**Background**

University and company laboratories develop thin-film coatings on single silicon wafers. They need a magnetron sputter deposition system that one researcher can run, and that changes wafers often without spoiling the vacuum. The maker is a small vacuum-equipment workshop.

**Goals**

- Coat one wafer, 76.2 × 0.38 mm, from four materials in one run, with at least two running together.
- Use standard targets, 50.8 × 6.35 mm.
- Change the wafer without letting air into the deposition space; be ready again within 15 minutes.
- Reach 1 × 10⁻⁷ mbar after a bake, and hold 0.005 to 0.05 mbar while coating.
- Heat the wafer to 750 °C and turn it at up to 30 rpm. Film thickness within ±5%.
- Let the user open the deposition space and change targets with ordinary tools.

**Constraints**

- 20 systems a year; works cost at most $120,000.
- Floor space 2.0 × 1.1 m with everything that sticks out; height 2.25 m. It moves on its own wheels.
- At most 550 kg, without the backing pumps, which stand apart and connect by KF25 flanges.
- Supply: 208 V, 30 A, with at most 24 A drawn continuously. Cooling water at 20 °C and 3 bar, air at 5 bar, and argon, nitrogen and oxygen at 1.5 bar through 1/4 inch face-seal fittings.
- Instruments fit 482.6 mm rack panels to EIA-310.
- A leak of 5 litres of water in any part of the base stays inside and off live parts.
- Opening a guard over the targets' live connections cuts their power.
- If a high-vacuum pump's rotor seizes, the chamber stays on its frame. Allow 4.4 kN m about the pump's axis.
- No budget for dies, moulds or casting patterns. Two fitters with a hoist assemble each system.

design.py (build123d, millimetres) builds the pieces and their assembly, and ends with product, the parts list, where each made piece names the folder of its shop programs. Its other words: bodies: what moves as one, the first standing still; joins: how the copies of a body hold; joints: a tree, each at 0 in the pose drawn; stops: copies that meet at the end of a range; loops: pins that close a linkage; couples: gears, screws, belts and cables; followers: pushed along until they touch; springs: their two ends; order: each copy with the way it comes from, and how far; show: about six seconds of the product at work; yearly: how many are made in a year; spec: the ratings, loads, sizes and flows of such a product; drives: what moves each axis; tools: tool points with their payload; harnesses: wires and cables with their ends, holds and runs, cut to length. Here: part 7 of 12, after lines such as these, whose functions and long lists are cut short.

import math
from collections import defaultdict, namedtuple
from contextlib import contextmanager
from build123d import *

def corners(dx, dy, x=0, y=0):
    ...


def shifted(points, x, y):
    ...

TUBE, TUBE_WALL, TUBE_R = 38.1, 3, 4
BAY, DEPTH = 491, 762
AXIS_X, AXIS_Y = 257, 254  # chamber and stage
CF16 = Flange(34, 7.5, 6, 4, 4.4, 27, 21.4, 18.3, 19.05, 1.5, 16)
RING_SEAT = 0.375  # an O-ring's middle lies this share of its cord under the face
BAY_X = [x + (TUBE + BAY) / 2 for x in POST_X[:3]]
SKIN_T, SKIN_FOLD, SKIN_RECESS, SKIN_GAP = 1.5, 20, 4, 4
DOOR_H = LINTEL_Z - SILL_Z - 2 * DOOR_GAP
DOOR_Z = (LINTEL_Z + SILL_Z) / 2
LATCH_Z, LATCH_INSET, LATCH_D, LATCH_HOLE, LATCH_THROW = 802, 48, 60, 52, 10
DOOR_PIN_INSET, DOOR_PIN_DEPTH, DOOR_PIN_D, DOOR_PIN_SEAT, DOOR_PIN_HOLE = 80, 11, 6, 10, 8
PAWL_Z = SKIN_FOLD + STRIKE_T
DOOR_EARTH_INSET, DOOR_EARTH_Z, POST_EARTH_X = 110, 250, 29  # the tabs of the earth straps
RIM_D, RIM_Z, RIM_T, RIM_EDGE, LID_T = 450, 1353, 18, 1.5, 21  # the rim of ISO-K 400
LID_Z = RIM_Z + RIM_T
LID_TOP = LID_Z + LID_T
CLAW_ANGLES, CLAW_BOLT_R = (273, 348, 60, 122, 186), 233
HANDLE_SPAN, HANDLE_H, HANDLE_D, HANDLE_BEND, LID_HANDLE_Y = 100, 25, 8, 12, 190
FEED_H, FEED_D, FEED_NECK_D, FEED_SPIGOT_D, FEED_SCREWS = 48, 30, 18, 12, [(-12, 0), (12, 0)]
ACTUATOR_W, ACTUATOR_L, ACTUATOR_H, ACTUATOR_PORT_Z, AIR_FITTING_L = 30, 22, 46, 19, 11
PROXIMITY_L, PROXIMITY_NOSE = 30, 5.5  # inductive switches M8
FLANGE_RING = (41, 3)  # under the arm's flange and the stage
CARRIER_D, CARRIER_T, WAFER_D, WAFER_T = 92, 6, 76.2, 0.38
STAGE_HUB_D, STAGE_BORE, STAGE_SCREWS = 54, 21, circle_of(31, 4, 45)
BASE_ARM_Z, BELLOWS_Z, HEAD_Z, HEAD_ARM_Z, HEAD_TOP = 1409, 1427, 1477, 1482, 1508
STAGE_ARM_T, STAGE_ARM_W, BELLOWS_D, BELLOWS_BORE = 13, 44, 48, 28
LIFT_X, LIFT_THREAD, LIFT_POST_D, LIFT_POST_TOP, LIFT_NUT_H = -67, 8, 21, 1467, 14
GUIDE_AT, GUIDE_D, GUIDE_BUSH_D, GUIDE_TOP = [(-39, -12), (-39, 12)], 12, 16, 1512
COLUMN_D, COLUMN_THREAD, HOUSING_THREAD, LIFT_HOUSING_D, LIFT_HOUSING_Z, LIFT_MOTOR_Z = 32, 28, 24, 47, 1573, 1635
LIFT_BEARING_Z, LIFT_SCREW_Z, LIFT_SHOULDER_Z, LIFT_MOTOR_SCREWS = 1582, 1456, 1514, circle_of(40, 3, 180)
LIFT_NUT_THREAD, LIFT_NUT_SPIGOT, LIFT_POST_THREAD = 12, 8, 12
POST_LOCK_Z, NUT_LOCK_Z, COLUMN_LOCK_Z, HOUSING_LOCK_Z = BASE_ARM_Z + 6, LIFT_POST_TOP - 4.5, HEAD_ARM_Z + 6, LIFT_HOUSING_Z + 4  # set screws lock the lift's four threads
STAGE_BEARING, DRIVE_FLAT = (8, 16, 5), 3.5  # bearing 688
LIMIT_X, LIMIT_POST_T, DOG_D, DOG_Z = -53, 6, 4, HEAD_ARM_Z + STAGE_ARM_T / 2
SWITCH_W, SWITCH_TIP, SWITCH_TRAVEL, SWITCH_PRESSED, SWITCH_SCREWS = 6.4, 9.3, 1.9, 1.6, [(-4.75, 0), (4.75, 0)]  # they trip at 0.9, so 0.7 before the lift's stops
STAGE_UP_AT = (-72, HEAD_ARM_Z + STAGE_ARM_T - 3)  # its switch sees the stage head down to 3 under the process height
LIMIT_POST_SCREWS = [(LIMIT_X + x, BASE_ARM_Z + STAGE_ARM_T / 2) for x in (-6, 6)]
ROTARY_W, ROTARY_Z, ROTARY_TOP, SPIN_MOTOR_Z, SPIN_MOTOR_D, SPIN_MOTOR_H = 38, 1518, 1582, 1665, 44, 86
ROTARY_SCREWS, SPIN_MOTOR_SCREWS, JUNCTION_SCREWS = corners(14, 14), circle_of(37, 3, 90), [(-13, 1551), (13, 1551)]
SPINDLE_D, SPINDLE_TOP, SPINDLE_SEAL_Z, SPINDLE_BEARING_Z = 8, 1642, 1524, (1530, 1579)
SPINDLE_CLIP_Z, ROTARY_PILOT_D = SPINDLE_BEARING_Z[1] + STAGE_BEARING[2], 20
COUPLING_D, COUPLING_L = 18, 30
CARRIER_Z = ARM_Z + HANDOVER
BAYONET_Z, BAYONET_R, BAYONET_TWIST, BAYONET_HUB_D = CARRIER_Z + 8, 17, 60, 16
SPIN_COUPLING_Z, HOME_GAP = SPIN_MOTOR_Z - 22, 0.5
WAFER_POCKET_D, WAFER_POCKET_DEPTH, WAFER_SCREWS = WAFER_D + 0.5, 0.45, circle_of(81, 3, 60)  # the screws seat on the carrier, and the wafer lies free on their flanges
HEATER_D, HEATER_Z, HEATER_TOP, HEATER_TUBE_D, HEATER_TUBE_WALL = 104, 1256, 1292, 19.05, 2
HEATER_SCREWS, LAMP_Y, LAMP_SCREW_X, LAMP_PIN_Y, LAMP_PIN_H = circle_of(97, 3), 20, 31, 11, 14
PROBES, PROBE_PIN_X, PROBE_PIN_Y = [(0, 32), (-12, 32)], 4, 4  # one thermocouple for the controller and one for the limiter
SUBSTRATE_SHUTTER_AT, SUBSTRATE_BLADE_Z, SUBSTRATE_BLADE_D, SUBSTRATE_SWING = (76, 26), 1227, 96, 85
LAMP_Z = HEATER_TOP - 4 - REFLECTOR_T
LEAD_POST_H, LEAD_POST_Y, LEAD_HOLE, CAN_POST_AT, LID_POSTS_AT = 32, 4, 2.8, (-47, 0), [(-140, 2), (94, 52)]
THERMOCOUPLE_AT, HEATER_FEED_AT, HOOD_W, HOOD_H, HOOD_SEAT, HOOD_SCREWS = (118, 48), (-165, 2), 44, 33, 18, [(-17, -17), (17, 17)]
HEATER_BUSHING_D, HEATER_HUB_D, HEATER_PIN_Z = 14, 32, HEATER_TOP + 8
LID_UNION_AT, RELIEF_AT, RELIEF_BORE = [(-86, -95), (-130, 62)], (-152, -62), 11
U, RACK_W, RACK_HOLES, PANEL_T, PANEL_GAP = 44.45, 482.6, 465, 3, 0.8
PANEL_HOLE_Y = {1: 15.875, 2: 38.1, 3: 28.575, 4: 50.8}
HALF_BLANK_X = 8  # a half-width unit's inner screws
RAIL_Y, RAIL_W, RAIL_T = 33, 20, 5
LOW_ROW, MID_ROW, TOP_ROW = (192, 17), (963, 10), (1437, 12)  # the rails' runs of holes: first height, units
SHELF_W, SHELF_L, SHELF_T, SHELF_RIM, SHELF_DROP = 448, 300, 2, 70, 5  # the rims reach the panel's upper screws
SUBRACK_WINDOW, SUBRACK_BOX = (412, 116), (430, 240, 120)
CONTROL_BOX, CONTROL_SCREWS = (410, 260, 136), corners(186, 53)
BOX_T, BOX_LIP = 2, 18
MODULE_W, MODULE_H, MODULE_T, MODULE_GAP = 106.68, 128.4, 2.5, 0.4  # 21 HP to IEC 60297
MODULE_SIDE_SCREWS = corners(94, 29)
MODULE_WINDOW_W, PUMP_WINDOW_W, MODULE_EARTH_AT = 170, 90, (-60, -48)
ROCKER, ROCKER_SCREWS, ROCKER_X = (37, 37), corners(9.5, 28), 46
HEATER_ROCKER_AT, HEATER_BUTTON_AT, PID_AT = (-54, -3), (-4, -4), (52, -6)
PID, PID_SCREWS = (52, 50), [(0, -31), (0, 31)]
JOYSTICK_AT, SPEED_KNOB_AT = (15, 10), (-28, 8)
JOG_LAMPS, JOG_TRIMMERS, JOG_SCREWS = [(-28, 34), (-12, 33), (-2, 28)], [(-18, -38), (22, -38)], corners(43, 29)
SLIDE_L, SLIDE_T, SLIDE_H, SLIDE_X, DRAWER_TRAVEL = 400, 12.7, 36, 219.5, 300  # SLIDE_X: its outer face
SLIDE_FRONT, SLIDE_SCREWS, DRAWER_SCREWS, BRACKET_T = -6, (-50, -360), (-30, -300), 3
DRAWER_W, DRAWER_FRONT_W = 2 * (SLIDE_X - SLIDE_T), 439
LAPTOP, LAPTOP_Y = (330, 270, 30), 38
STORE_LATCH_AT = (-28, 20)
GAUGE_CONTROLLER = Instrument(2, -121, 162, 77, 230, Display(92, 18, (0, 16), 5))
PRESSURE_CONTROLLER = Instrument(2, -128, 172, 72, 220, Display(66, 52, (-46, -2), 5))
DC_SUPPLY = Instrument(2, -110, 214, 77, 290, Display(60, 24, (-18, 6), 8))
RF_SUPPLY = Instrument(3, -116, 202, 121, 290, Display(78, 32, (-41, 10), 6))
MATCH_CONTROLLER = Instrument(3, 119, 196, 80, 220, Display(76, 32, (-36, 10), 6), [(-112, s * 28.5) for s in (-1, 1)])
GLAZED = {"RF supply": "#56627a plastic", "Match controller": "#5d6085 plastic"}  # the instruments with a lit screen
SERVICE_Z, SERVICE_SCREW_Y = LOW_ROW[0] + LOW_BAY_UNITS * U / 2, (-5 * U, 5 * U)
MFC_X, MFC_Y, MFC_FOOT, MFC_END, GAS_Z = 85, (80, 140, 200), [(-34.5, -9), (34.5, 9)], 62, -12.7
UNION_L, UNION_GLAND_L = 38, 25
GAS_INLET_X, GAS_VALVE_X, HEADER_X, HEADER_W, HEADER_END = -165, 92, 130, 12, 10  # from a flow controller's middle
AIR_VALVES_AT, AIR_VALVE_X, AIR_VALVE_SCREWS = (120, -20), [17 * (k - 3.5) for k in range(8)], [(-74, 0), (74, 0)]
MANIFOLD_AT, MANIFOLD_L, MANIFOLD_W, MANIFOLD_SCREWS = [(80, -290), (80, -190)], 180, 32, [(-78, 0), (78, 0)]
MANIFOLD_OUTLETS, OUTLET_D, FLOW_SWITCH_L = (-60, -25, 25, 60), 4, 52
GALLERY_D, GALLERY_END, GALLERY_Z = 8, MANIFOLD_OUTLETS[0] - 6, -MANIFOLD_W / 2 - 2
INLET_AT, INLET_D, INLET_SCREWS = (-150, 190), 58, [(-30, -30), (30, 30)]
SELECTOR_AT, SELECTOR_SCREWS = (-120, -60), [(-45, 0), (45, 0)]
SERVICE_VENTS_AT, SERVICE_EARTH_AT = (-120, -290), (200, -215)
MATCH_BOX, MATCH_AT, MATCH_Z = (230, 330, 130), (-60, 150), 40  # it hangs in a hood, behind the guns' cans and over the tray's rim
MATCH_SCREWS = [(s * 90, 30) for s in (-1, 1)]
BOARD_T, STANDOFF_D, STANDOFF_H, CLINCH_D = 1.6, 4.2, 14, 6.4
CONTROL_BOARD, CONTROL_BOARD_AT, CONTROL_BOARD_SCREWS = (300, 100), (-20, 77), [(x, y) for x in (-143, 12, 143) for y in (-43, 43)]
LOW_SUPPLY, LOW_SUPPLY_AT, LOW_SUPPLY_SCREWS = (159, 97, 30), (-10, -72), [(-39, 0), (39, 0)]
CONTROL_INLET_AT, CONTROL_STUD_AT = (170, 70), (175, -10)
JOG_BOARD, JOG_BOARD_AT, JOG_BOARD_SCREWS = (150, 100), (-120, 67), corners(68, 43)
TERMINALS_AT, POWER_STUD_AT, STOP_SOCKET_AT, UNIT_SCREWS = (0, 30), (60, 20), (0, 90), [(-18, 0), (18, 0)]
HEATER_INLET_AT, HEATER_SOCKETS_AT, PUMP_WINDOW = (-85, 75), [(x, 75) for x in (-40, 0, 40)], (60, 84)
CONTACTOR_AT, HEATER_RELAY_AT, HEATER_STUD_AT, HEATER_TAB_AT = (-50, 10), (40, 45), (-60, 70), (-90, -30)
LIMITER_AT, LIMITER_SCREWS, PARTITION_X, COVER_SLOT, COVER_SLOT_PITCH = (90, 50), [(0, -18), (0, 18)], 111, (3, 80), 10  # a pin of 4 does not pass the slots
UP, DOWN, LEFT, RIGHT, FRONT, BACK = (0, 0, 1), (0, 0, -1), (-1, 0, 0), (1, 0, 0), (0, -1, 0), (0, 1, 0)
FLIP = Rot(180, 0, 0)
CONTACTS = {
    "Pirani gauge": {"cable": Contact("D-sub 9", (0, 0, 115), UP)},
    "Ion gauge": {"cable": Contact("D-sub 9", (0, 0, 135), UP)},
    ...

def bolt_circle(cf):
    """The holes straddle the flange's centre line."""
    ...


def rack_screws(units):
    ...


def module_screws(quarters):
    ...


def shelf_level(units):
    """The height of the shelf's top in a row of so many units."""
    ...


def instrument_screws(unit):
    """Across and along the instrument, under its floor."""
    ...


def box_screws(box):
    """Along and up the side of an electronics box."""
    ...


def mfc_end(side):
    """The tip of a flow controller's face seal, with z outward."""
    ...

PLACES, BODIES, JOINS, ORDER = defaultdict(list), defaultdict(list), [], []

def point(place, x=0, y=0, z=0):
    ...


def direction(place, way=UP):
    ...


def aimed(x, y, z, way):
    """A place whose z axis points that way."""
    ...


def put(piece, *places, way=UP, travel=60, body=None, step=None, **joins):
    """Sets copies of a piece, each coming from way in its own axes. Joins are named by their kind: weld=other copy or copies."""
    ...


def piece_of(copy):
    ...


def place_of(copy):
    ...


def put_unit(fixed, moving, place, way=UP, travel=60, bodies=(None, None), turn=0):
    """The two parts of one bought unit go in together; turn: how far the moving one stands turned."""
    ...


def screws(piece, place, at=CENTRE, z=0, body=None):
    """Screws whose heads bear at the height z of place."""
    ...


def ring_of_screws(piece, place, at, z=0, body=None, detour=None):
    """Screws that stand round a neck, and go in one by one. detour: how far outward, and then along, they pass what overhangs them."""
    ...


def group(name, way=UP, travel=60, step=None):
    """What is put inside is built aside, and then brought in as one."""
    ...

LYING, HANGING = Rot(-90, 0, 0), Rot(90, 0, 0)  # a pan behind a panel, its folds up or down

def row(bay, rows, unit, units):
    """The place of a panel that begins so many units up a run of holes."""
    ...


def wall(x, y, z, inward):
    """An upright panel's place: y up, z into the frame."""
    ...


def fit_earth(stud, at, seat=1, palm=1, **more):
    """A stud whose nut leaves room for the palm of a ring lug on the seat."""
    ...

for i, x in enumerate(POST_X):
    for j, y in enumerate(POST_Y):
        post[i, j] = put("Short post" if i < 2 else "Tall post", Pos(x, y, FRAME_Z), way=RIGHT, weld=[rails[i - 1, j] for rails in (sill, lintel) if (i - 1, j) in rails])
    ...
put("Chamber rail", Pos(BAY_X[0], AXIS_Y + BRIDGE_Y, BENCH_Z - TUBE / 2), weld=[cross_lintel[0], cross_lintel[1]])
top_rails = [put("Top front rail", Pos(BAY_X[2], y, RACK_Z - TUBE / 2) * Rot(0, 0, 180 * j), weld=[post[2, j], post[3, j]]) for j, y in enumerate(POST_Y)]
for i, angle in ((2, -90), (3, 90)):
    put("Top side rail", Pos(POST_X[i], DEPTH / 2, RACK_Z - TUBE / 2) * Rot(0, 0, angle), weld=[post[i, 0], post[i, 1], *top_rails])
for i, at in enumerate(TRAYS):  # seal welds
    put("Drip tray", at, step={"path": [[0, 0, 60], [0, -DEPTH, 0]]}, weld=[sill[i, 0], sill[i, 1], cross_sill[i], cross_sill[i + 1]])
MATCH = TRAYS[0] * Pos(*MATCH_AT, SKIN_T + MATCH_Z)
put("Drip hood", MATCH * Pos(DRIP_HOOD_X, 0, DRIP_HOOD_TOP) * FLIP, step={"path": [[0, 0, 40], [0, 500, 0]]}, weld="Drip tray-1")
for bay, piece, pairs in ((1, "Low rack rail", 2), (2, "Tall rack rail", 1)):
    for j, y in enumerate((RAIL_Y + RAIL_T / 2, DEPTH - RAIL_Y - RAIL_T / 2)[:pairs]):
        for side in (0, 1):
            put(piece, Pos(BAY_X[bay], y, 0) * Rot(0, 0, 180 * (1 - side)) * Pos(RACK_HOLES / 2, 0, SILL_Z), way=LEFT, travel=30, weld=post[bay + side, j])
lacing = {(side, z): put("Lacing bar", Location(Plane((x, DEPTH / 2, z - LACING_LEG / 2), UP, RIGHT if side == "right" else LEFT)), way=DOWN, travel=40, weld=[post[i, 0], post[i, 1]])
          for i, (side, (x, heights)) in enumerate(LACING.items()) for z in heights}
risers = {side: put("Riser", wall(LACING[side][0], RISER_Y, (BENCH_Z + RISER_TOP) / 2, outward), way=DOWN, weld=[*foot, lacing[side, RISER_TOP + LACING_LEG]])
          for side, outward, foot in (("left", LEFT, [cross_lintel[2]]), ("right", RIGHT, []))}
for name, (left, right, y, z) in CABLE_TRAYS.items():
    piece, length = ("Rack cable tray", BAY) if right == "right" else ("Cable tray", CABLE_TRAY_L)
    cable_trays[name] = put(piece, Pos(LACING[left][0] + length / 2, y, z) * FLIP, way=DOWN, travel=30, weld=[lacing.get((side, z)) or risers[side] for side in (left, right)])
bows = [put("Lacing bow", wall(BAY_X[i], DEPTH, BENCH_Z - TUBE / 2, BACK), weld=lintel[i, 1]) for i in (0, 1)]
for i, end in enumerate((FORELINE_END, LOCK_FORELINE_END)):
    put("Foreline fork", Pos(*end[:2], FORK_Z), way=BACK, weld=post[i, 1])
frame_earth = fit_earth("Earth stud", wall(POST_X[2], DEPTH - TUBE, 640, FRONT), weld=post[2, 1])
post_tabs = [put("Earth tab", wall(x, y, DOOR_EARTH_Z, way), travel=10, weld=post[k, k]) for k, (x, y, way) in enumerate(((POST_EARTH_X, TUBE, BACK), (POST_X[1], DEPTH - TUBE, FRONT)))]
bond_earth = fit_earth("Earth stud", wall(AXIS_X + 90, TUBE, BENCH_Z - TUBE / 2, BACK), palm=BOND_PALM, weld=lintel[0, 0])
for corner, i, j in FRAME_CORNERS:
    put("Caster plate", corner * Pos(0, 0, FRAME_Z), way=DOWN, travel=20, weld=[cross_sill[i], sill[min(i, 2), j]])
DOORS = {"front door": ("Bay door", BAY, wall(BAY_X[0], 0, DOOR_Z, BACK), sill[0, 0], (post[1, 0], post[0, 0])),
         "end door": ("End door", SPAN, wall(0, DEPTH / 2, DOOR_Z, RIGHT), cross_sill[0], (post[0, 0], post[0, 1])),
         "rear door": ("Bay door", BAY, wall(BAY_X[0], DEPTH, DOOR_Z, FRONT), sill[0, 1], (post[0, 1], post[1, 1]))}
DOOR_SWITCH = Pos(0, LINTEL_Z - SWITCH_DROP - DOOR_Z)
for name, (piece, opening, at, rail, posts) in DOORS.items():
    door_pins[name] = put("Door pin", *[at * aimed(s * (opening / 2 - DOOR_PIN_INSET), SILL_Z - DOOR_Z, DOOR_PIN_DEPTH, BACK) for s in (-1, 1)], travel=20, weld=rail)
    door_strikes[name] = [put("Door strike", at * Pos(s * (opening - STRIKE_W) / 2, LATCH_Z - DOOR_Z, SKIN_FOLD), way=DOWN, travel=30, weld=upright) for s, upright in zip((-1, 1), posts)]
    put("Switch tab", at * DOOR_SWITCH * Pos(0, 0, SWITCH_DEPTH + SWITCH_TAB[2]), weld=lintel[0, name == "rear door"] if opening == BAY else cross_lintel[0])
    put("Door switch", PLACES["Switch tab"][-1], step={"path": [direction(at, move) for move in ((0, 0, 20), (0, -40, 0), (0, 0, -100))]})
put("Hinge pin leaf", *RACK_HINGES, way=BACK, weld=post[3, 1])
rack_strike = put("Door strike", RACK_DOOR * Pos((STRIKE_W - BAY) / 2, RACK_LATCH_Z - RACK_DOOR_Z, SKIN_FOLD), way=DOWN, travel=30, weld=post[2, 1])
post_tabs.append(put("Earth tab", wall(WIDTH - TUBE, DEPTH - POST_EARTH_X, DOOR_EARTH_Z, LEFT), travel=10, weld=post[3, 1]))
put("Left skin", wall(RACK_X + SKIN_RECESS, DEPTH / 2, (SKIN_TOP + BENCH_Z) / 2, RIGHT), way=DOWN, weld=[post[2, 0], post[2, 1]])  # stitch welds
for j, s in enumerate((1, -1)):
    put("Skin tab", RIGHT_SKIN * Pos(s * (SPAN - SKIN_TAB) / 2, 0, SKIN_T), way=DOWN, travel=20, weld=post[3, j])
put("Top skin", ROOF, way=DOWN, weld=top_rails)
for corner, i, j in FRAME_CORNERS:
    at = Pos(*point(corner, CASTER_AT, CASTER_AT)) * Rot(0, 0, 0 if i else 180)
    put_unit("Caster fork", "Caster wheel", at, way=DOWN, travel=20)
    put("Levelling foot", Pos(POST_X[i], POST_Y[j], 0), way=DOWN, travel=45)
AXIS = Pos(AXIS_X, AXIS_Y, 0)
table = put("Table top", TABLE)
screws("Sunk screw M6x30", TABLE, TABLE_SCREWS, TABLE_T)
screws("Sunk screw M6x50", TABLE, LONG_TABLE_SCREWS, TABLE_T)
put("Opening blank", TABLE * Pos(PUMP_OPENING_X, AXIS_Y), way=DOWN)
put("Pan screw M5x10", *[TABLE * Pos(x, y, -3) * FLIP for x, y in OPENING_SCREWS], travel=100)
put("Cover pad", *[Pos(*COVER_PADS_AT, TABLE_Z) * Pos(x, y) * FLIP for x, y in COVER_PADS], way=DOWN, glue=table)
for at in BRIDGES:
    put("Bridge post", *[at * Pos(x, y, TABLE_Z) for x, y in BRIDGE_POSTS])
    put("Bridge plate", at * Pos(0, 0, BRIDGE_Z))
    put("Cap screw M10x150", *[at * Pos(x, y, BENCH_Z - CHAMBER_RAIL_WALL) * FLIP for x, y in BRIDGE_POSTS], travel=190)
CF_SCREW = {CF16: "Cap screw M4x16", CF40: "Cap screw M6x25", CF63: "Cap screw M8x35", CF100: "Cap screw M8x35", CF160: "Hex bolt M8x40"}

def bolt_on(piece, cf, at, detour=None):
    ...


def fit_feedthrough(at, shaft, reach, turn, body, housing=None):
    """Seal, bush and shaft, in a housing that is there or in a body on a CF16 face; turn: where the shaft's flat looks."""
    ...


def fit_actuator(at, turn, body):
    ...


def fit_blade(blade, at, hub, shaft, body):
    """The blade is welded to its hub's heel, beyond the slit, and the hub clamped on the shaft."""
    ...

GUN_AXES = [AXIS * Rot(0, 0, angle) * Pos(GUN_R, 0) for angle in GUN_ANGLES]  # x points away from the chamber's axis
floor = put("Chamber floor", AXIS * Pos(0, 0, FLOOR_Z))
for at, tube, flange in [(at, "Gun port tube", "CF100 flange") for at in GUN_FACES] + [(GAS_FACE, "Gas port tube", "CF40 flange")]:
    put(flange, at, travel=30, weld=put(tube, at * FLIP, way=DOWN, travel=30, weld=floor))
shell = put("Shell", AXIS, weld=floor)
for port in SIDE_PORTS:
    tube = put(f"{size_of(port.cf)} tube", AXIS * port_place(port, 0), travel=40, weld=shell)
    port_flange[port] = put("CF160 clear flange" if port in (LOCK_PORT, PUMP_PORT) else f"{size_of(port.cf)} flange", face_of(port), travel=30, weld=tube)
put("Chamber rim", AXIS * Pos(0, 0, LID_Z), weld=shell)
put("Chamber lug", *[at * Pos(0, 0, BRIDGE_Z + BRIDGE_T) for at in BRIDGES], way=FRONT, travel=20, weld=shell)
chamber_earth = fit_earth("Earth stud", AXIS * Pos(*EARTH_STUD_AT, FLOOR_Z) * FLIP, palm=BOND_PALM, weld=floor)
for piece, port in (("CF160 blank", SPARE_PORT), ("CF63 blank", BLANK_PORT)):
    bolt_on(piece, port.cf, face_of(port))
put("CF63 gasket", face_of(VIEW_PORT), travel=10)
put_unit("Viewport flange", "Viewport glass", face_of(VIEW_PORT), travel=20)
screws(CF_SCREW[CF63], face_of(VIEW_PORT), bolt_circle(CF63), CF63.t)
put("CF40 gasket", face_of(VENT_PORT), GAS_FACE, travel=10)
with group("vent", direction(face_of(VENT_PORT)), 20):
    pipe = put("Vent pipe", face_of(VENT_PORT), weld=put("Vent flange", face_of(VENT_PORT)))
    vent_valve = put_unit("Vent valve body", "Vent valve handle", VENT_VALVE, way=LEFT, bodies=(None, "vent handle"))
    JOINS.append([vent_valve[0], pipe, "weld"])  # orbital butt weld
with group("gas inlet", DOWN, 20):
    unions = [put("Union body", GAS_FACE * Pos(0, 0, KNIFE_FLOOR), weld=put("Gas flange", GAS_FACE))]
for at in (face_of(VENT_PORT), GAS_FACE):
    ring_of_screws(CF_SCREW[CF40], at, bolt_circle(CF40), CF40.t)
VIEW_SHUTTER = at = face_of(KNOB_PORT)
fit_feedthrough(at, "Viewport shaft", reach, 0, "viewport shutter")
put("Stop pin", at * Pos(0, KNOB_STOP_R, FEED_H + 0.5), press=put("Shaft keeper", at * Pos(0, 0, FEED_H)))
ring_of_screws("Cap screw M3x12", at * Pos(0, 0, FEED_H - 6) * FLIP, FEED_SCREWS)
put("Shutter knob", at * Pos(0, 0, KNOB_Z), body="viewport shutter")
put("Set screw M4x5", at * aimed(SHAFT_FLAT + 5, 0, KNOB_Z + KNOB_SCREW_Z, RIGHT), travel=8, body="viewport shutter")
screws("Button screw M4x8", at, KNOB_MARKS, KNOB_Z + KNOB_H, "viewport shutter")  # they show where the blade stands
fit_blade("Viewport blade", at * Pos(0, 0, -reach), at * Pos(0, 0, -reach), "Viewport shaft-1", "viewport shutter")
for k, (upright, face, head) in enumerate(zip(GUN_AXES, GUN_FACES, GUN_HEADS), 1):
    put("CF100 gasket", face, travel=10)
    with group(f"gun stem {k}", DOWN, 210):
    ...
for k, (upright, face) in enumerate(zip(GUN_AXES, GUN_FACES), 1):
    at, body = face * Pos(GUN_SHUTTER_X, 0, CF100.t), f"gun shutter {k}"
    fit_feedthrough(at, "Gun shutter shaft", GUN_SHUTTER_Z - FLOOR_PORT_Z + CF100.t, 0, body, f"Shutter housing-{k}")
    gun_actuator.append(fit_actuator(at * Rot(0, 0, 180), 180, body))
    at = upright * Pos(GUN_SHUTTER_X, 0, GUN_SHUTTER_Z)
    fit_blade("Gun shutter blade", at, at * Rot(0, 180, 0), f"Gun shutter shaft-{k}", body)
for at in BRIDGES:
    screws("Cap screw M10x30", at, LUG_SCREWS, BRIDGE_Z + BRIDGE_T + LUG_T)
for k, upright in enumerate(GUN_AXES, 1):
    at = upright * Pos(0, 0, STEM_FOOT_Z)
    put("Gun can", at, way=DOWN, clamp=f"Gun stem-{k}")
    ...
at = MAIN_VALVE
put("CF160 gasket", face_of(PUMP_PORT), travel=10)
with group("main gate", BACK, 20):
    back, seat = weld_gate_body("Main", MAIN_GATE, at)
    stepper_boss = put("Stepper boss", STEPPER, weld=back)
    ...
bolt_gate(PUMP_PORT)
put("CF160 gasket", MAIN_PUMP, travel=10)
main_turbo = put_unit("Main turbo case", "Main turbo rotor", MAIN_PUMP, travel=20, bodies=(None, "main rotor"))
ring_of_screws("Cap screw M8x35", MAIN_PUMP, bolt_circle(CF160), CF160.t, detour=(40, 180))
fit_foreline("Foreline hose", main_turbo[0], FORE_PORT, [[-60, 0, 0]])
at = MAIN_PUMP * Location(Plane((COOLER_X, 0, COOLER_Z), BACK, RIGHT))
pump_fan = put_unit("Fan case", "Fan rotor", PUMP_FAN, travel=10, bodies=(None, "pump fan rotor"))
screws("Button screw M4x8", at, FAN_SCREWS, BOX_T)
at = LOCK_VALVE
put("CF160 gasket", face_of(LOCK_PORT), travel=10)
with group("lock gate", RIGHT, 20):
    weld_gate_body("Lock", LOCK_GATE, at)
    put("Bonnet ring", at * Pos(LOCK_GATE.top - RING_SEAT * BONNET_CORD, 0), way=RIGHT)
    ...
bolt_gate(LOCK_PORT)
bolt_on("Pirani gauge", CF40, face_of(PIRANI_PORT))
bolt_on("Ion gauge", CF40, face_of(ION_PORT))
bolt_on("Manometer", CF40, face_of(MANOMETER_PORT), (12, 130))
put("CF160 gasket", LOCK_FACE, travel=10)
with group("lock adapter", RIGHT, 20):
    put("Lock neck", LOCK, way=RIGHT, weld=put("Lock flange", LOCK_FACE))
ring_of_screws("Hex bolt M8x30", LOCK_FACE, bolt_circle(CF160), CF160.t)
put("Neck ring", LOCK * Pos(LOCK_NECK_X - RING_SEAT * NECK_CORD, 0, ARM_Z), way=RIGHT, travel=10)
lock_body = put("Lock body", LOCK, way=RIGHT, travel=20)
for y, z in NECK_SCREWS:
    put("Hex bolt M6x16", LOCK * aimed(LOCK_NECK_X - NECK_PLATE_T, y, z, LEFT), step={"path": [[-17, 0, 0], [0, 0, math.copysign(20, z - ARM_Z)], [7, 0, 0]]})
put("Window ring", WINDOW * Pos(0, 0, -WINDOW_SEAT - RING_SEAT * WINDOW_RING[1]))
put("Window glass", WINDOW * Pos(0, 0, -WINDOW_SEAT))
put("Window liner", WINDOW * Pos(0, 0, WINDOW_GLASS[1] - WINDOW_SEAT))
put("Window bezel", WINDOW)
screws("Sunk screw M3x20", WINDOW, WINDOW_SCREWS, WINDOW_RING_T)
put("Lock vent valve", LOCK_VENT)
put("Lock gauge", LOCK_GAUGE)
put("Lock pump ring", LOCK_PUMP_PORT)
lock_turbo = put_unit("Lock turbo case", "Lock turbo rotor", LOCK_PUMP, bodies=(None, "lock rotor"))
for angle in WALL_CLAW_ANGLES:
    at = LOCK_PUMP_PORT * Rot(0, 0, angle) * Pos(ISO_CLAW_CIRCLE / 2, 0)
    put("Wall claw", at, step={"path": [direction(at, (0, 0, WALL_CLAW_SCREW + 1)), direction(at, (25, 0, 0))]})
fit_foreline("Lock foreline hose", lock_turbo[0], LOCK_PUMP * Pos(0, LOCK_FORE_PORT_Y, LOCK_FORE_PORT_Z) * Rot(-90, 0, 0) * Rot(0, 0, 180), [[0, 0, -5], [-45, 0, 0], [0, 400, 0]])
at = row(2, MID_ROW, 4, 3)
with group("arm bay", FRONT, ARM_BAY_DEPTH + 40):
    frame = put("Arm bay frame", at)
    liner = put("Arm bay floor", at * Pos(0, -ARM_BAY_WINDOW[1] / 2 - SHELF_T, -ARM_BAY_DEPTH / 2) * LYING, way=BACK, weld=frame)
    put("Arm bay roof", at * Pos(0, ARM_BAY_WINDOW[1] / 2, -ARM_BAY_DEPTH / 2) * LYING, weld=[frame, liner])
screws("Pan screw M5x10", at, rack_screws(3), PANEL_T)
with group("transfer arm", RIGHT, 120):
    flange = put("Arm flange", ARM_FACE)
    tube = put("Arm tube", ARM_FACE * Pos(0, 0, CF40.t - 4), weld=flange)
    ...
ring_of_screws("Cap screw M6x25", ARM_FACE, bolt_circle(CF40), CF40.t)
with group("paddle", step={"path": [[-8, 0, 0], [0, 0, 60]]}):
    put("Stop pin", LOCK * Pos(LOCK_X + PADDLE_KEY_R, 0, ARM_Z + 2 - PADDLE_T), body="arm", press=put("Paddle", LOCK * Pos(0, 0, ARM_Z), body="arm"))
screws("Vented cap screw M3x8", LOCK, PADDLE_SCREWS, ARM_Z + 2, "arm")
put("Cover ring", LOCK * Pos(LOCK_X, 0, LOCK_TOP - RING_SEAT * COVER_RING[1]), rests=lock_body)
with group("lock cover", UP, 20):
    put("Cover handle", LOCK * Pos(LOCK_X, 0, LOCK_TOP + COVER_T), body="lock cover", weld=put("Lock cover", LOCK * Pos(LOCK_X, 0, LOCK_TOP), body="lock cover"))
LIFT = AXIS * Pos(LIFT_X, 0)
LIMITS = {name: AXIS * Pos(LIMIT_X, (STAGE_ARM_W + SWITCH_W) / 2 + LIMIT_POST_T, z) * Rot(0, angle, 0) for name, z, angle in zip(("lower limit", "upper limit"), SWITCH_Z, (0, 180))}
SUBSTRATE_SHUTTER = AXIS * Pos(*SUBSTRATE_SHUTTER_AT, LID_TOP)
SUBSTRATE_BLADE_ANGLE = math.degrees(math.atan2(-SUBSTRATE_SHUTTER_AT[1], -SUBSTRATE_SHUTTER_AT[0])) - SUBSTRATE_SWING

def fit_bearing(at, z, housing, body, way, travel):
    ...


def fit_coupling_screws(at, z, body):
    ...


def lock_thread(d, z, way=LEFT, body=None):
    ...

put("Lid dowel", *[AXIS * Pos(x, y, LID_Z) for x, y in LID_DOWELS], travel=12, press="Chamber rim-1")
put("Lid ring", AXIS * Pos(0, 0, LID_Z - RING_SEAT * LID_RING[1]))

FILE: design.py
with group("lid", UP, 170):
    lid = put("Lid", AXIS * Pos(0, 0, LID_Z))
    put("Lid handle", *[AXIS * Pos(0, s * LID_HANDLE_Y, LID_TOP) for s in (-1, 1)], weld=lid)
    put("Flange ring", AXIS * Pos(0, 0, LID_TOP + RING_SEAT * FLANGE_RING[1]))
    with group("stage", UP, 170):
        base = put("Stage base", AXIS)
        put("Stage bellows", AXIS * Pos(0, 0, BELLOWS_Z), weld=base)  # its other end is welded to the stage head
        with group("stage head", UP, 200):
            head = put("Stage head", AXIS, body="stage")
            put("Heater tube", AXIS, way=DOWN, body="stage", weld=head)
            rotary = put("Rotary housing", AXIS, body="stage", weld=head)
            put("Guide bush", *[AXIS * Pos(x, y) for x, y in GUIDE_AT], body="stage", press=head)
        put("Guide rod", *[AXIS * Pos(x, y) for x, y in GUIDE_AT], travel=100, press=base)
        guide_stops = screws("Hex bolt M8x12", AXIS, GUIDE_AT, GUIDE_TOP)
        put("Lift post", LIFT, travel=90)
        put("Lift nut", LIFT * Pos(0, 0, LIFT_POST_TOP))
        lock_thread(LIFT_POST_THREAD, POST_LOCK_Z)
        lock_thread(LIFT_NUT_THREAD, NUT_LOCK_Z)
        with group("lift drive", UP, 50):
            housing = put("Lift housing", LIFT, body="stage")
            races = [fit_bearing(LIFT, LIFT_BEARING_Z + z, housing, "lift screw", DOWN, 25) for z in (STAGE_BEARING[2], 0)]
            put("Lift screw", LIFT, way=DOWN, body="lift screw", press=races)
            put("Lift column", LIFT, way=DOWN, travel=135, body="stage")
            lock_thread(HOUSING_THREAD, HOUSING_LOCK_Z, RIGHT, "stage")
            put("Coupling", LIFT * Pos(0, 0, LIFT_MOTOR_Z - 22), body="lift screw")
            lift_motor = put_unit("Lift motor case", "Lift motor shaft", LIFT * Pos(0, 0, LIFT_MOTOR_Z), bodies=("stage", "lift screw"))
            screws("Cap screw M4x70", LIFT * Pos(0, 0, LIFT_HOUSING_Z) * FLIP, LIFT_MOTOR_SCREWS, body="stage")
            fit_coupling_screws(LIFT, LIFT_MOTOR_Z - 22, "lift screw")
        lock_thread(COLUMN_THREAD, COLUMN_LOCK_Z, body="stage")
        put("Spindle seal", AXIS * Pos(0, 0, SPINDLE_SEAL_Z), body="stage", press=rotary)
        lower = fit_bearing(AXIS, SPINDLE_BEARING_Z[0], rotary, "spindle", UP, 60)
        spindle = put("Spindle", AXIS, travel=350, body="spindle", press=lower)
        put("Bearing spacer", AXIS, travel=110, body="stage")
        JOINS.append([fit_bearing(AXIS, SPINDLE_BEARING_Z[1], rotary, "spindle", UP, 70), spindle, "press"])
        put("Shaft clip", AXIS * Pos(0, 0, SPINDLE_CLIP_Z), way=LEFT, travel=30, body="spindle", snap=spindle)
        put("Motor stand", AXIS, travel=70, body="stage")
        screws("Cap screw M3x12", AXIS, ROTARY_SCREWS, ROTARY_TOP + 4, "stage")
        put("Coupling", AXIS * Pos(0, 0, SPIN_COUPLING_Z), body="spindle")
        spin_motor = put_unit("Spin motor case", "Spin motor shaft", AXIS * Pos(0, 0, SPIN_MOTOR_Z), bodies=("stage", "spindle"))
        ring_of_screws("Cap screw M3x12", AXIS * Pos(0, 0, SPIN_MOTOR_Z - 5) * FLIP, [(x, -y) for x, y in SPIN_MOTOR_SCREWS], body="stage")
        fit_coupling_screws(AXIS, SPIN_COUPLING_Z, "spindle")
        home_switch = put("Proximity switch", AXIS * aimed(0, COUPLING_D / 2 + HOME_GAP, SPIN_COUPLING_Z, BACK), travel=20, body="stage")
        put("Limit dog", AXIS * aimed(LIMIT_X, STAGE_ARM_W / 2 - 8, DOG_Z, BACK), travel=12, body="stage", press=head)
        put("Limit post", AXIS * Pos(0, STAGE_ARM_W / 2), way=BACK)
        put("Cap screw M3x12", *[AXIS * aimed(x, STAGE_ARM_W / 2 + LIMIT_POST_T, z, BACK) for x, z in LIMIT_POST_SCREWS], travel=14)
        limit_parts = {}
        for name, at in LIMITS.items():
            limit_parts[name] = put_unit("Limit switch", "Limit plunger", at, way=BACK, bodies=(None, name))
            put("Pan screw M2x10", *[at * aimed(x, SWITCH_W / 2, z, BACK) for x, z in SWITCH_SCREWS], travel=12)
        stage_up_switch = put("Proximity switch", AXIS * aimed(STAGE_UP_AT[0], STAGE_ARM_W / 2 + LIMIT_POST_T - PROXIMITY_NOSE, STAGE_UP_AT[1], BACK), travel=10)
        put("Junction box", AXIS, way=BACK, body="stage")
        put("Cap screw M3x45", *[AXIS * aimed(x, -ROTARY_W / 2, z, FRONT) for x, z in JUNCTION_SCREWS], body="stage")
    screws("Vented cap screw M4x30", AXIS * Pos(0, 0, LID_Z) * FLIP, STAGE_SCREWS)
    lid_posts = put("Lead post", *[AXIS * Pos(x, y, LID_Z) * FLIP for x, y in LID_POSTS_AT], travel=10)
    with group("heater", DOWN, 80):
        put("Heater can", AXIS, body="stage")
        can_post = put("Lead post", AXIS * Pos(*CAN_POST_AT, HEATER_TOP), body="stage")
        put("Heater reflector", AXIS * Pos(0, 0, LAMP_Z), way=DOWN, body="stage")
        put("Heater lamp", *[AXIS * Rot(0, 0, angle) * Pos(0, LAMP_Y, LAMP_Z) for angle in (0, 180)], way=DOWN, body="stage")
        screws("Vented cap screw M3x8", AXIS, corners(LAMP_SCREW_X, LAMP_Y), HEATER_TOP, "stage")
        put("Heater window", AXIS * Pos(0, 0, HEATER_Z), way=DOWN, body="stage")
        put("Window keeper", AXIS * Pos(0, 0, HEATER_Z), way=DOWN, body="stage")
        screws("Vented flange screw M3x6", AXIS * Pos(0, 0, HEATER_Z - 1) * FLIP, HEATER_SCREWS, body="stage")
    put("Set screw M4x5", AXIS * aimed(HEATER_TUBE_D / 2 + 5, 0, HEATER_PIN_Z, RIGHT), travel=8, body="stage")
    put("Button screw M4x8", AXIS * aimed(0, -HEATER_HUB_D / 2, HEATER_PIN_Z, FRONT), travel=9, body="stage")
    put("Thermocouple", *[AXIS * Pos(x, y, HEATER_TOP) for x, y in PROBES], travel=36, body="stage")
    bayonet = put("Bayonet", AXIS * Pos(0, 0, BAYONET_Z), way=DOWN, body="spindle")
    put("Set screw M4x5", AXIS * aimed(SPINDLE_D / 2 + 4.5, 0, BAYONET_Z + 9, RIGHT), travel=8, body="spindle")
    with group("carrier", step={"turn": {"at": [AXIS_X, AXIS_Y, CARRIER_Z], "axis": list(UP), "angle": -BAYONET_TWIST}, "from": list(DOWN), "travel": 20}):
        carrier = put("Carrier", AXIS * Pos(0, 0, CARRIER_Z), body="carrier")  # it also rides out on the paddle
        put("Carrier collar", AXIS * Pos(0, 0, CARRIER_Z), body="carrier", weld=carrier)
        put("Wafer", AXIS * Pos(0, 0, CARRIER_Z + WAFER_T), way=DOWN, body="carrier")
        screws("Vented flange screw M3x6", AXIS * Pos(0, 0, CARRIER_Z) * FLIP, WAFER_SCREWS, body="carrier")
    reach = LID_TOP - SUBSTRATE_BLADE_Z
    fit_feedthrough(SUBSTRATE_SHUTTER, "Substrate shutter shaft", reach, SUBSTRATE_BLADE_ANGLE, "substrate shutter")
    substrate_actuator = fit_actuator(SUBSTRATE_SHUTTER, SUBSTRATE_BLADE_ANGLE, "substrate shutter")
    shutter_switch = put("Shutter switch", SUBSTRATE_SHUTTER * Pos(0, 0, FEED_H + ACTUATOR_H), travel=10, clamp=substrate_actuator[0])
    at = SUBSTRATE_SHUTTER * Pos(0, 0, -reach) * Rot(0, 0, SUBSTRATE_BLADE_ANGLE)
    fit_blade("Substrate blade", at, at, "Substrate shutter shaft-1", "substrate shutter")
    at = AXIS * Pos(*THERMOCOUPLE_AT, LID_TOP)
    put("Thermocouple plug", at * Pos(0, 0, 40), press=bolt_on("Thermocouple feedthrough", CF16, at))
    at = AXIS * Pos(*HEATER_FEED_AT, LID_TOP)
    put("CF16 gasket", at, travel=10)
    put_unit("Heater feedthrough", "Feedthrough insulator", at)
    screws(CF_SCREW[CF16], at, bolt_circle(CF16), CF16.t)
    put("Terminal hood", at)
    screws("Cap screw M3x25", at, HOOD_SCREWS, HOOD_SEAT)
    put("Heater plug", at * Pos(-HOOD_W / 2, 0, 17) * Rot(0, -90, 0))
    put("Lid air union", *[AXIS * Pos(x, y, LID_TOP) for x, y in LID_UNION_AT], travel=10)
    put("Relief valve", AXIS * Pos(*RELIEF_AT, LID_TOP), travel=10)

for angle in CLAW_ANGLES:  # the front one has its nut below
    at = AXIS * Rot(0, 0, angle) * Pos(CLAW_BOLT_R, 0, (RIM_Z + LID_TOP) / 2) * (FLIP if angle == CLAW_ANGLES[0] else Location())
    put("Stud claw", at, step={"path": [[3 * v for v in direction(at, DOWN)], [30 * v for v in direction(at, RIGHT)]]})
    put("Clear claw", at)


# Racks
coax_plugs = {(f"Gun jack-{k}", "output"): f"Gun plug-{k}" for k in range(1, len(GUN_AXES) + 1)}


def fit_coax_plugs(unit):
    for name, contact in CONTACTS[piece_of(unit)].items():
        if contact.by == "N":
            coax_plugs[unit, name] = put("Gun plug", place_of(unit) * aimed(*contact.at, contact.out), travel=20)


def fit_blank(bay, rows, unit, units):
    at = row(bay, rows, unit, units)
    name = put(f"Blank {units}U", at)
    screws("Pan screw M5x10", at, rack_screws(units), PANEL_T)
    return name


def fit_instruments(panel, at, *instruments):
    units = instruments[0][1].units
    level = shelf_level(units)
    with group(panel.lower(), FRONT, SHELF_L + 80):
        front = put(panel, at)
        put("Instrument shelf", at * Pos(0, level - SHELF_T, -SHELF_L / 2) * LYING, way=BACK, weld=front)
        for piece, unit, x in instruments:
            if piece in GLAZED:
                case, _ = put_unit(piece, f"{piece} display", at * Pos(x, 0), way=DOWN, travel=SHELF_L + 30)
            else:
                case = put(piece, at * Pos(x, 0), way=DOWN, travel=SHELF_L + 30)
            if unit.ear:
                screws("Button screw M4x8", at * Pos(x, 0), unit.ear, PANEL_T)
            else:
                put("Button screw M4x8", *[at * Pos(x + u, level - SHELF_T, z) * HANGING for u, z in instrument_screws(unit)], travel=10)
            fit_coax_plugs(case)


def fit_cover(piece, at, box):
    """at: the middle of the box's floor."""
    put(piece, at * Pos(0, 0, box[2] + 2 * BOX_T) * FLIP, way=DOWN)
    put("Button screw M3x6", *[at * aimed(s * (box[0] / 2 + BOX_T), y, z, (s, 0, 0)) for s in (-1, 1) for y, z in box_screws(box)], travel=8)


@contextmanager
def subrack(name, frame, tray, at, mains=True):
    """Gives the places of the modules' backs and of the tray's floor, and the tray."""
    with group(name, FRONT, SUBRACK_BOX[1] + 70):
        floor = at * Pos(0, -SUBRACK_BOX[2] / 2, -SUBRACK_BOX[1] / 2) * LYING
        yield at * Pos(0, 0, PANEL_T), floor, put(tray, floor, way=BACK, weld=put(frame, at))
        if mains:
            fit_cover("Subrack cover", floor, SUBRACK_BOX)
    screws("Pan screw M5x10", at, rack_screws(3), PANEL_T)


def on_rear(floor, x, z, box=SUBRACK_BOX):
    return floor * wall(x, box[1] / 2, z, BACK)


def fit_on_floor(piece, at, screw="Button screw M4x8", pattern=UNIT_SCREWS):
    put(piece, at * Pos(0, 0, BOX_T), travel=140)
    screws(screw, at * FLIP, pattern)


def fit_board(piece, at, pattern, tray):
    put("Standoff", *[at * Pos(x, y) for x, y in pattern], way=DOWN, travel=20, press=tray)
    put(piece, at * Pos(0, 0, STANDOFF_H), step={"path": [direction(at, (0, 0, 1)), direction(at, (0, -12, 0)), direction(at, (0, 0, 140))]})
    screws("Button screw M3x6", at, pattern, STANDOFF_H + BOARD_T)


def fit_behind(piece, at, pattern, handle=None):
    if handle:
        put_unit(piece, handle, at, way=DOWN, travel=20)
    else:
        put(piece, at, way=DOWN, travel=20)
    screws("Button screw M3x6", at, pattern, MODULE_T)


def fit_earthed_panel(piece, at):
    """Gives its earth tab."""
    return put("Panel earth tab", at * Pos(*MODULE_EARTH_AT) * FLIP, weld=put(piece, at))


def fit_through(piece, nut, at, spots):
    put(piece, *[at * Pos(x, y, MODULE_T) for x, y in spots])
    put(nut, *[at * Pos(x, y) * FLIP for x, y in spots])


def fit_slides(bracket, at, drawer):
    """Both slides and their brackets on a drawer's sides; gives the last slide's two parts."""
    for side in (at, at * Rot(0, 0, 180)):
        slide = put_unit("Slide track", "Slide runner", side * Pos(SLIDE_X, 0), way=RIGHT, bodies=(None, drawer))
        put("Button screw M4x8", *[side * aimed(DRAWER_W / 2 - SHELF_T, 0, z, LEFT) for z in DRAWER_SCREWS], travel=10, body=drawer)
        put(bracket, side * Pos((RACK_W / 2 + SLIDE_X) / 2, 0, BRACKET_T) * FLIP, way=RIGHT)
        put("Button screw M4x5", *[side * aimed(SLIDE_X + BRACKET_T, 0, z, RIGHT) for z in SLIDE_SCREWS], travel=8)
    return slide


# Matching network
with group("matching network", LEFT, 450):
    fit_coax_plugs(put("Matching network", MATCH))
put("Pan screw M5x10", *[MATCH * aimed(x, way[1] * (MATCH_BOX[1] / 2 + SKIN_T), z, way) for way in (FRONT, BACK) for x, z in MATCH_SCREWS], travel=11)

# Doors, which stand on two pins and tilt out at the top
door_leaf, door_tab, latch_parts, latch_place, latch_pawl, latch_door = {}, {}, {}, {}, {}, {}


def fit_latch(latch, name, at, way_in=None):
    """The body snaps into the door from outside; way_in: how the pawl reaches the inside."""
    latch_place[latch], latch_door[latch] = at, name
    latch_parts[latch] = put_unit("Latch body", "Latch slider", at, way=DOWN, travel=35, bodies=(name, latch))
    JOINS.append([latch_parts[latch][0], door_leaf[name], "snap"])
    latch_pawl[latch] = put("Latch pawl", at * Pos(0, 0, PAWL_Z + 0.05), travel=30, body=latch, step=way_in)


for name, (piece, opening, at, _, _) in DOORS.items():
    hinge = {"at": point(at, 0, -DOOR_H / 2, DOOR_PIN_DEPTH - DOOR_PIN_SEAT / 2), "axis": direction(at, LEFT)}
    with group(f"{name} leaf", step={"turn": {**hinge, "angle": 8}, "path": [[0, 0, 14], [100 * v for v in direction(at, DOWN)]]}):
        door_leaf[name] = put(piece, at, body=name)
        door_tab[name] = put("Earth tab", at * Pos((opening / 2 - DOOR_EARTH_INSET) * (-1 if name == "end door" else 1), DOOR_EARTH_Z - DOOR_Z, SKIN_T), travel=30, body=name, weld=door_leaf[name])
    put("Door magnet", at * DOOR_SWITCH * Pos(0, 0, SKIN_T), body=name, step={"path": [direction(at, (0, -30, 0)), direction(at, (0, 0, 30))]}, glue=door_leaf[name])
    for s, side in ((1, "left"), (-1, "right")):
        place = at * Pos(s * (opening / 2 - LATCH_INSET), LATCH_Z - DOOR_Z) * Rot(0, 0, 90 - 90 * s)
        by_next_bay = {"path": [direction(at, (0, 0, 60)), [BAY_X[1] - point(place)[0], 0, 0], direction(at, (0, 0, -150))]} if opening == BAY else None
        fit_latch(f"{name} {side} latch", name, place, by_next_bay)
put("Service tag", wall(0, TUBE + 10, 834, LEFT), body="end door", glue=door_leaf["end door"])

# Service panel
SERVICES = wall(BAY_X[1], DEPTH - RAIL_Y, SERVICE_Z, BACK)
GAS_STICKS = [SERVICES * Pos(MFC_X, y) for y in MFC_Y]
with group("services", BACK, 170):
    service_tab = put("Panel earth tab", SERVICES * Pos(*SERVICE_EARTH_AT) * FLIP, weld=put("Service panel", SERVICES))
    with group("gas sticks", FRONT, 40):
        put("Flow controller", *GAS_STICKS, way=DOWN)
        put("Face seal gasket", *[at * mfc_end(side) for side in (-1, 1) for at in GAS_STICKS])
        inlet_hoses = put("Inlet hose", *GAS_STICKS, way=LEFT)
        gas_valves = put("Gas valve", *GAS_STICKS, way=RIGHT)
        gas_header = put("Gas header", SERVICES * Pos(MFC_X + HEADER_X, 0, GAS_Z) * LYING, way=RIGHT, weld=gas_valves)
        unions.append(put("Union body", place_of(gas_header) * Pos(0, 0, MFC_Y[-1] + HEADER_END), weld=gas_header))
    screws("Button screw M4x8", SERVICES, [hole for y in MFC_Y for hole in shifted(MFC_FOOT, MFC_X, y)], PANEL_T)
    for at, hose in zip(GAS_STICKS, inlet_hoses):
        put("Bulkhead nut", at * Pos(GAS_INLET_X, 0) * FLIP, step={"path": [direction(at, (-20, 0, 0)), direction(at, (0, 0, -140))]})
        put("Gas inlet", at * Pos(GAS_INLET_X, 0), weld=hose)  # orbital butt weld
    for piece, spot, pattern in (("Air valve island", AIR_VALVES_AT, AIR_VALVE_SCREWS), ("Gun selector", SELECTOR_AT, SELECTOR_SCREWS)):
        put(piece, SERVICES * Pos(*spot), way=DOWN)
        screws("Button screw M4x8", SERVICES * Pos(*spot), pattern, PANEL_T)
    fit_coax_plugs("Gun selector-1")
    for spot, insert in zip(MANIFOLD_AT, ("Water fitting", "Flow switch")):  # supply and return
        at = SERVICES * Pos(*spot)
        put("Water manifold", at, way=DOWN)
        screws("Pan screw M5x10", at, MANIFOLD_SCREWS, PANEL_T)
        put("Water coupling", at)
        put("Manifold plug", at * aimed(MANIFOLD_L / 2, 0, GALLERY_Z, RIGHT), travel=10)
        put(insert, *[at * Pos(x, MANIFOLD_W / 2, GALLERY_Z) * LYING for x in MANIFOLD_OUTLETS], travel=10)
    put("Mains inlet", SERVICES * Pos(*INLET_AT, PANEL_T))
    screws("Pan screw M5x10", SERVICES * Pos(*INLET_AT), INLET_SCREWS, PANEL_T + 4)
screws("Pan screw M5x10", SERVICES, [(s * RACK_HOLES / 2, y) for s in (-1, 1) for y in SERVICE_SCREW_Y], PANEL_T)
union_tips = [place_of(union) * Pos(0, 0, UNION_L) for union in unions]
union_ways = [{"path": [direction(at, (0, 0, 50)), [BAY_X[1] - point(at)[0], 0, 0], [0, -DEPTH, 0]]} for at in union_tips]
for at, way_in in zip(union_tips, union_ways):
    put("Face seal gasket", at, step=way_in)
glands = [put("Union gland", at, step=way_in) for at, way_in in zip(union_tips, union_ways)]
put("Gas line", Location(), step={"path": [[0, -8, 0], [0, 0, 5.5], [345, 0, 0], [0, -DEPTH, 0]]}, weld=glands)  # orbital butt welds

# Low bay, from the bottom
for unit, units in ((0, 3), (3, 4), (10, 1), (14, 1)):
    fit_blank(1, LOW_ROW, unit, units)
with subrack("jog subrack", "Subrack frame", "Subrack tray", row(1, LOW_ROW, 7, 3), mains=False) as (face, JOG_FLOOR, tray):
    fit_board("Jog board", JOG_FLOOR * Pos(*JOG_BOARD_AT), JOG_BOARD_SCREWS, tray)
    at = face * Pos(-1.5 * MODULE_W, 0)
    with group("jog module", FRONT, 60):
        put("Jog lamp", *[at * Pos(x, y, MODULE_T) for x, y in JOG_LAMPS], snap=put("Jog panel", at))
        fit_through("Joystick", "Panel nut", at, [JOYSTICK_AT])
        fit_through("Speed knob", "Panel nut", at, [SPEED_KNOB_AT])
        put("Jog trimmer", *[at * Pos(x, y, MODULE_T) for x, y in JOG_TRIMMERS])
    screws("Button screw M3x5", at, module_screws(1) + JOG_SCREWS, MODULE_T)
    for piece, x, quarters in (("Half module blank", 0, 2), ("Quarter module blank", 1.5 * MODULE_W, 1)):
        put(piece, face * Pos(x, 0))
        screws("Button screw M3x5", face * Pos(x, 0), module_screws(quarters), MODULE_T)
at = row(1, LOW_ROW, 11, 3)
fit_instruments("RF panel", at, ("RF supply", RF_SUPPLY, RF_SUPPLY.x), ("Match controller", MATCH_CONTROLLER, MATCH_CONTROLLER.x))
screws("Pan screw M5x10", at, rack_screws(3), PANEL_T)

# Tall rack, from the bottom
for rows, unit, units in ((LOW_ROW, 0, 1), (LOW_ROW, 5, 4), (LOW_ROW, 9, 4), (MID_ROW, 7, 1), (TOP_ROW, 0, 2)):
    fit_blank(2, rows, unit, units)
at = row(2, LOW_ROW, 1, 4)
CONTROL_FLOOR = at * Pos(0, -CONTROL_BOX[2] / 2, -CONTROL_BOX[1] / 2) * LYING
with group("control unit", FRONT, CONTROL_BOX[1] + 40):
    tray = put("Control chassis", CONTROL_FLOOR)
    put("Clinch nut", *[at * Pos(x, y, -BOX_T) * FLIP for x, y in CONTROL_SCREWS], travel=10, press=tray)
    control_earth = fit_earth("Chassis stud", CONTROL_FLOOR * Pos(*CONTROL_STUD_AT), BOX_T, palm=2, way=DOWN, press=tray)
    fit_board("Control board", CONTROL_FLOOR * Pos(*CONTROL_BOARD_AT), CONTROL_BOARD_SCREWS, tray)
    fit_on_floor("Low-voltage supply", CONTROL_FLOOR * Pos(*LOW_SUPPLY_AT), "Button screw M3x6", LOW_SUPPLY_SCREWS)
    put("Power inlet", on_rear(CONTROL_FLOOR, *CONTROL_INLET_AT, CONTROL_BOX), snap=tray)
    put("Control panel", at)
    screws("Pan screw M5x10", at, CONTROL_SCREWS, PANEL_T)
    fit_cover("Control cover", CONTROL_FLOOR, CONTROL_BOX)
screws("Pan screw M5x10", at, rack_screws(4), PANEL_T)

at = STORE_DRAWER = row(2, LOW_ROW, 13, 4)
with group("store drawer", FRONT, SLIDE_L + 50):
    tray = put("Store drawer", at * Pos(0, -80, -SLIDE_L / 2) * LYING, body="store drawer")
    put("Store drawer front", at, body="store drawer", weld=tray)
    put("Drawer pull", at * Pos(*STORE_LATCH_AT, PANEL_T), body="store drawer")
    screws("Pan screw M5x10", at * Pos(*STORE_LATCH_AT) * FLIP, body="store drawer")
    store_slide = fit_slides("Tall slide bracket", at, "store drawer")
screws("Pan screw M5x10", at, rack_screws(4), BRACKET_T)

at = row(2, MID_ROW, 0, 2)
fit_instruments("DC panel", at, ("DC supply", DC_SUPPLY, DC_SUPPLY.x), ("DC supply", DC_SUPPLY, -DC_SUPPLY.x))
screws("Pan screw M5x10", at, rack_screws(2), PANEL_T)
at = row(2, MID_ROW, 2, 2)
fit_instruments("Pressure panel", at, ("Pressure controller", PRESSURE_CONTROLLER, PRESSURE_CONTROLLER.x))
screws("Pan screw M5x10", at, rack_screws(2), PANEL_T)

at = LAPTOP_DRAWER = row(2, MID_ROW, 8, 1)
with group("laptop drawer", FRONT, SLIDE_L + 50):
    shelf = put("Laptop shelf", at * Pos(0, LAPTOP_Y, -SLIDE_L / 2) * HANGING, body="laptop drawer")
    put("Laptop drawer front", at, body="laptop drawer", weld=shelf)
    put("Drawer knob", at * Pos(0, 9, PANEL_T), body="laptop drawer")
    screws("Pan screw M5x10", at * Pos(0, 9) * FLIP, body="laptop drawer")
    laptop_slide = fit_slides("Low slide bracket", at, "laptop drawer")
screws("Pan screw M5x10", at, rack_screws(1), BRACKET_T)
put("Laptop", at * Pos(-12, LAPTOP_Y, -LAPTOP[1] / 2 - 6) * LYING, way=FRONT, travel=320, body="laptop drawer", rests=shelf)

with subrack("heater subrack", "Heater frame", "Heater tray", row(2, TOP_ROW, 2, 3)) as (face, HEATER_FLOOR, tray):
    put("Heater partition", *[HEATER_FLOOR * wall(s * PARTITION_X - BOX_T / 2, 0, 0, RIGHT) for s in (-1, 1)], way=BACK, travel=130, weld=tray)
    heater_earth = fit_earth("Chassis stud", HEATER_FLOOR * Pos(*HEATER_STUD_AT), BOX_T, palm=2, way=DOWN, press=tray)
    heater_tray_tab = put("Panel earth tab", HEATER_FLOOR * Pos(*HEATER_TAB_AT, BOX_T), weld=tray)
    fit_on_floor("Heater contactor", HEATER_FLOOR * Pos(*CONTACTOR_AT))
    fit_on_floor("Heater relay", HEATER_FLOOR * Pos(*HEATER_RELAY_AT))
    fit_on_floor("Temperature limiter", HEATER_FLOOR * Pos(*LIMITER_AT), pattern=LIMITER_SCREWS)
    put("Power inlet", on_rear(HEATER_FLOOR, *HEATER_INLET_AT), snap=tray)
    for piece, spot in zip(("Heater socket", "Signal socket", "Signal socket"), HEATER_SOCKETS_AT):
        put(piece, on_rear(HEATER_FLOOR, *spot))
        put("Panel nut", on_rear(HEATER_FLOOR, *spot) * Pos(0, 0, -BOX_T) * FLIP, travel=25)
    with group("heater module", FRONT, 110):
        heater_panel_tab = fit_earthed_panel("Heater panel", face)
        fit_through("Heater button", "Panel nut", face, [HEATER_BUTTON_AT])
        fit_behind("Rocker breaker", face * Pos(*HEATER_ROCKER_AT), ROCKER_SCREWS)
        fit_behind("Temperature controller", face * Pos(*PID_AT), PID_SCREWS)
    screws("Button screw M3x5", face, module_screws(2) + MODULE_SIDE_SCREWS, MODULE_T)
    for s in (-1, 1):
        put_unit("Pump controller", "Pump controller display", face * Pos(s * 1.5 * MODULE_W, 0), travel=210)
        screws("Button screw M3x5", face * Pos(s * 1.5 * MODULE_W, 0), module_screws(1), MODULE_T)

at = row(2, TOP_ROW, 5, 2)
fit_instruments("Gauge panel", at, ("Gauge controller", GAUGE_CONTROLLER, GAUGE_CONTROLLER.x))
put("Half blank", at * Pos(0, 0, PANEL_T))
screws("Pan screw M5x10", at, rack_screws(2)[:2], PANEL_T)
screws("Pan screw M5x10", at, [(x, s * PANEL_HOLE_Y[2]) for x in (HALF_BLANK_X, RACK_HOLES / 2) for s in (-1, 1)], PANEL_T + 2)

put("Laptop adapter", at * Pos(110, shelf_level(2), 40 - SHELF_L) * LYING, way=BACK, travel=80, rests=f"Instrument shelf-{len(PLACES['Instrument shelf'])}")

breaker_tabs = []
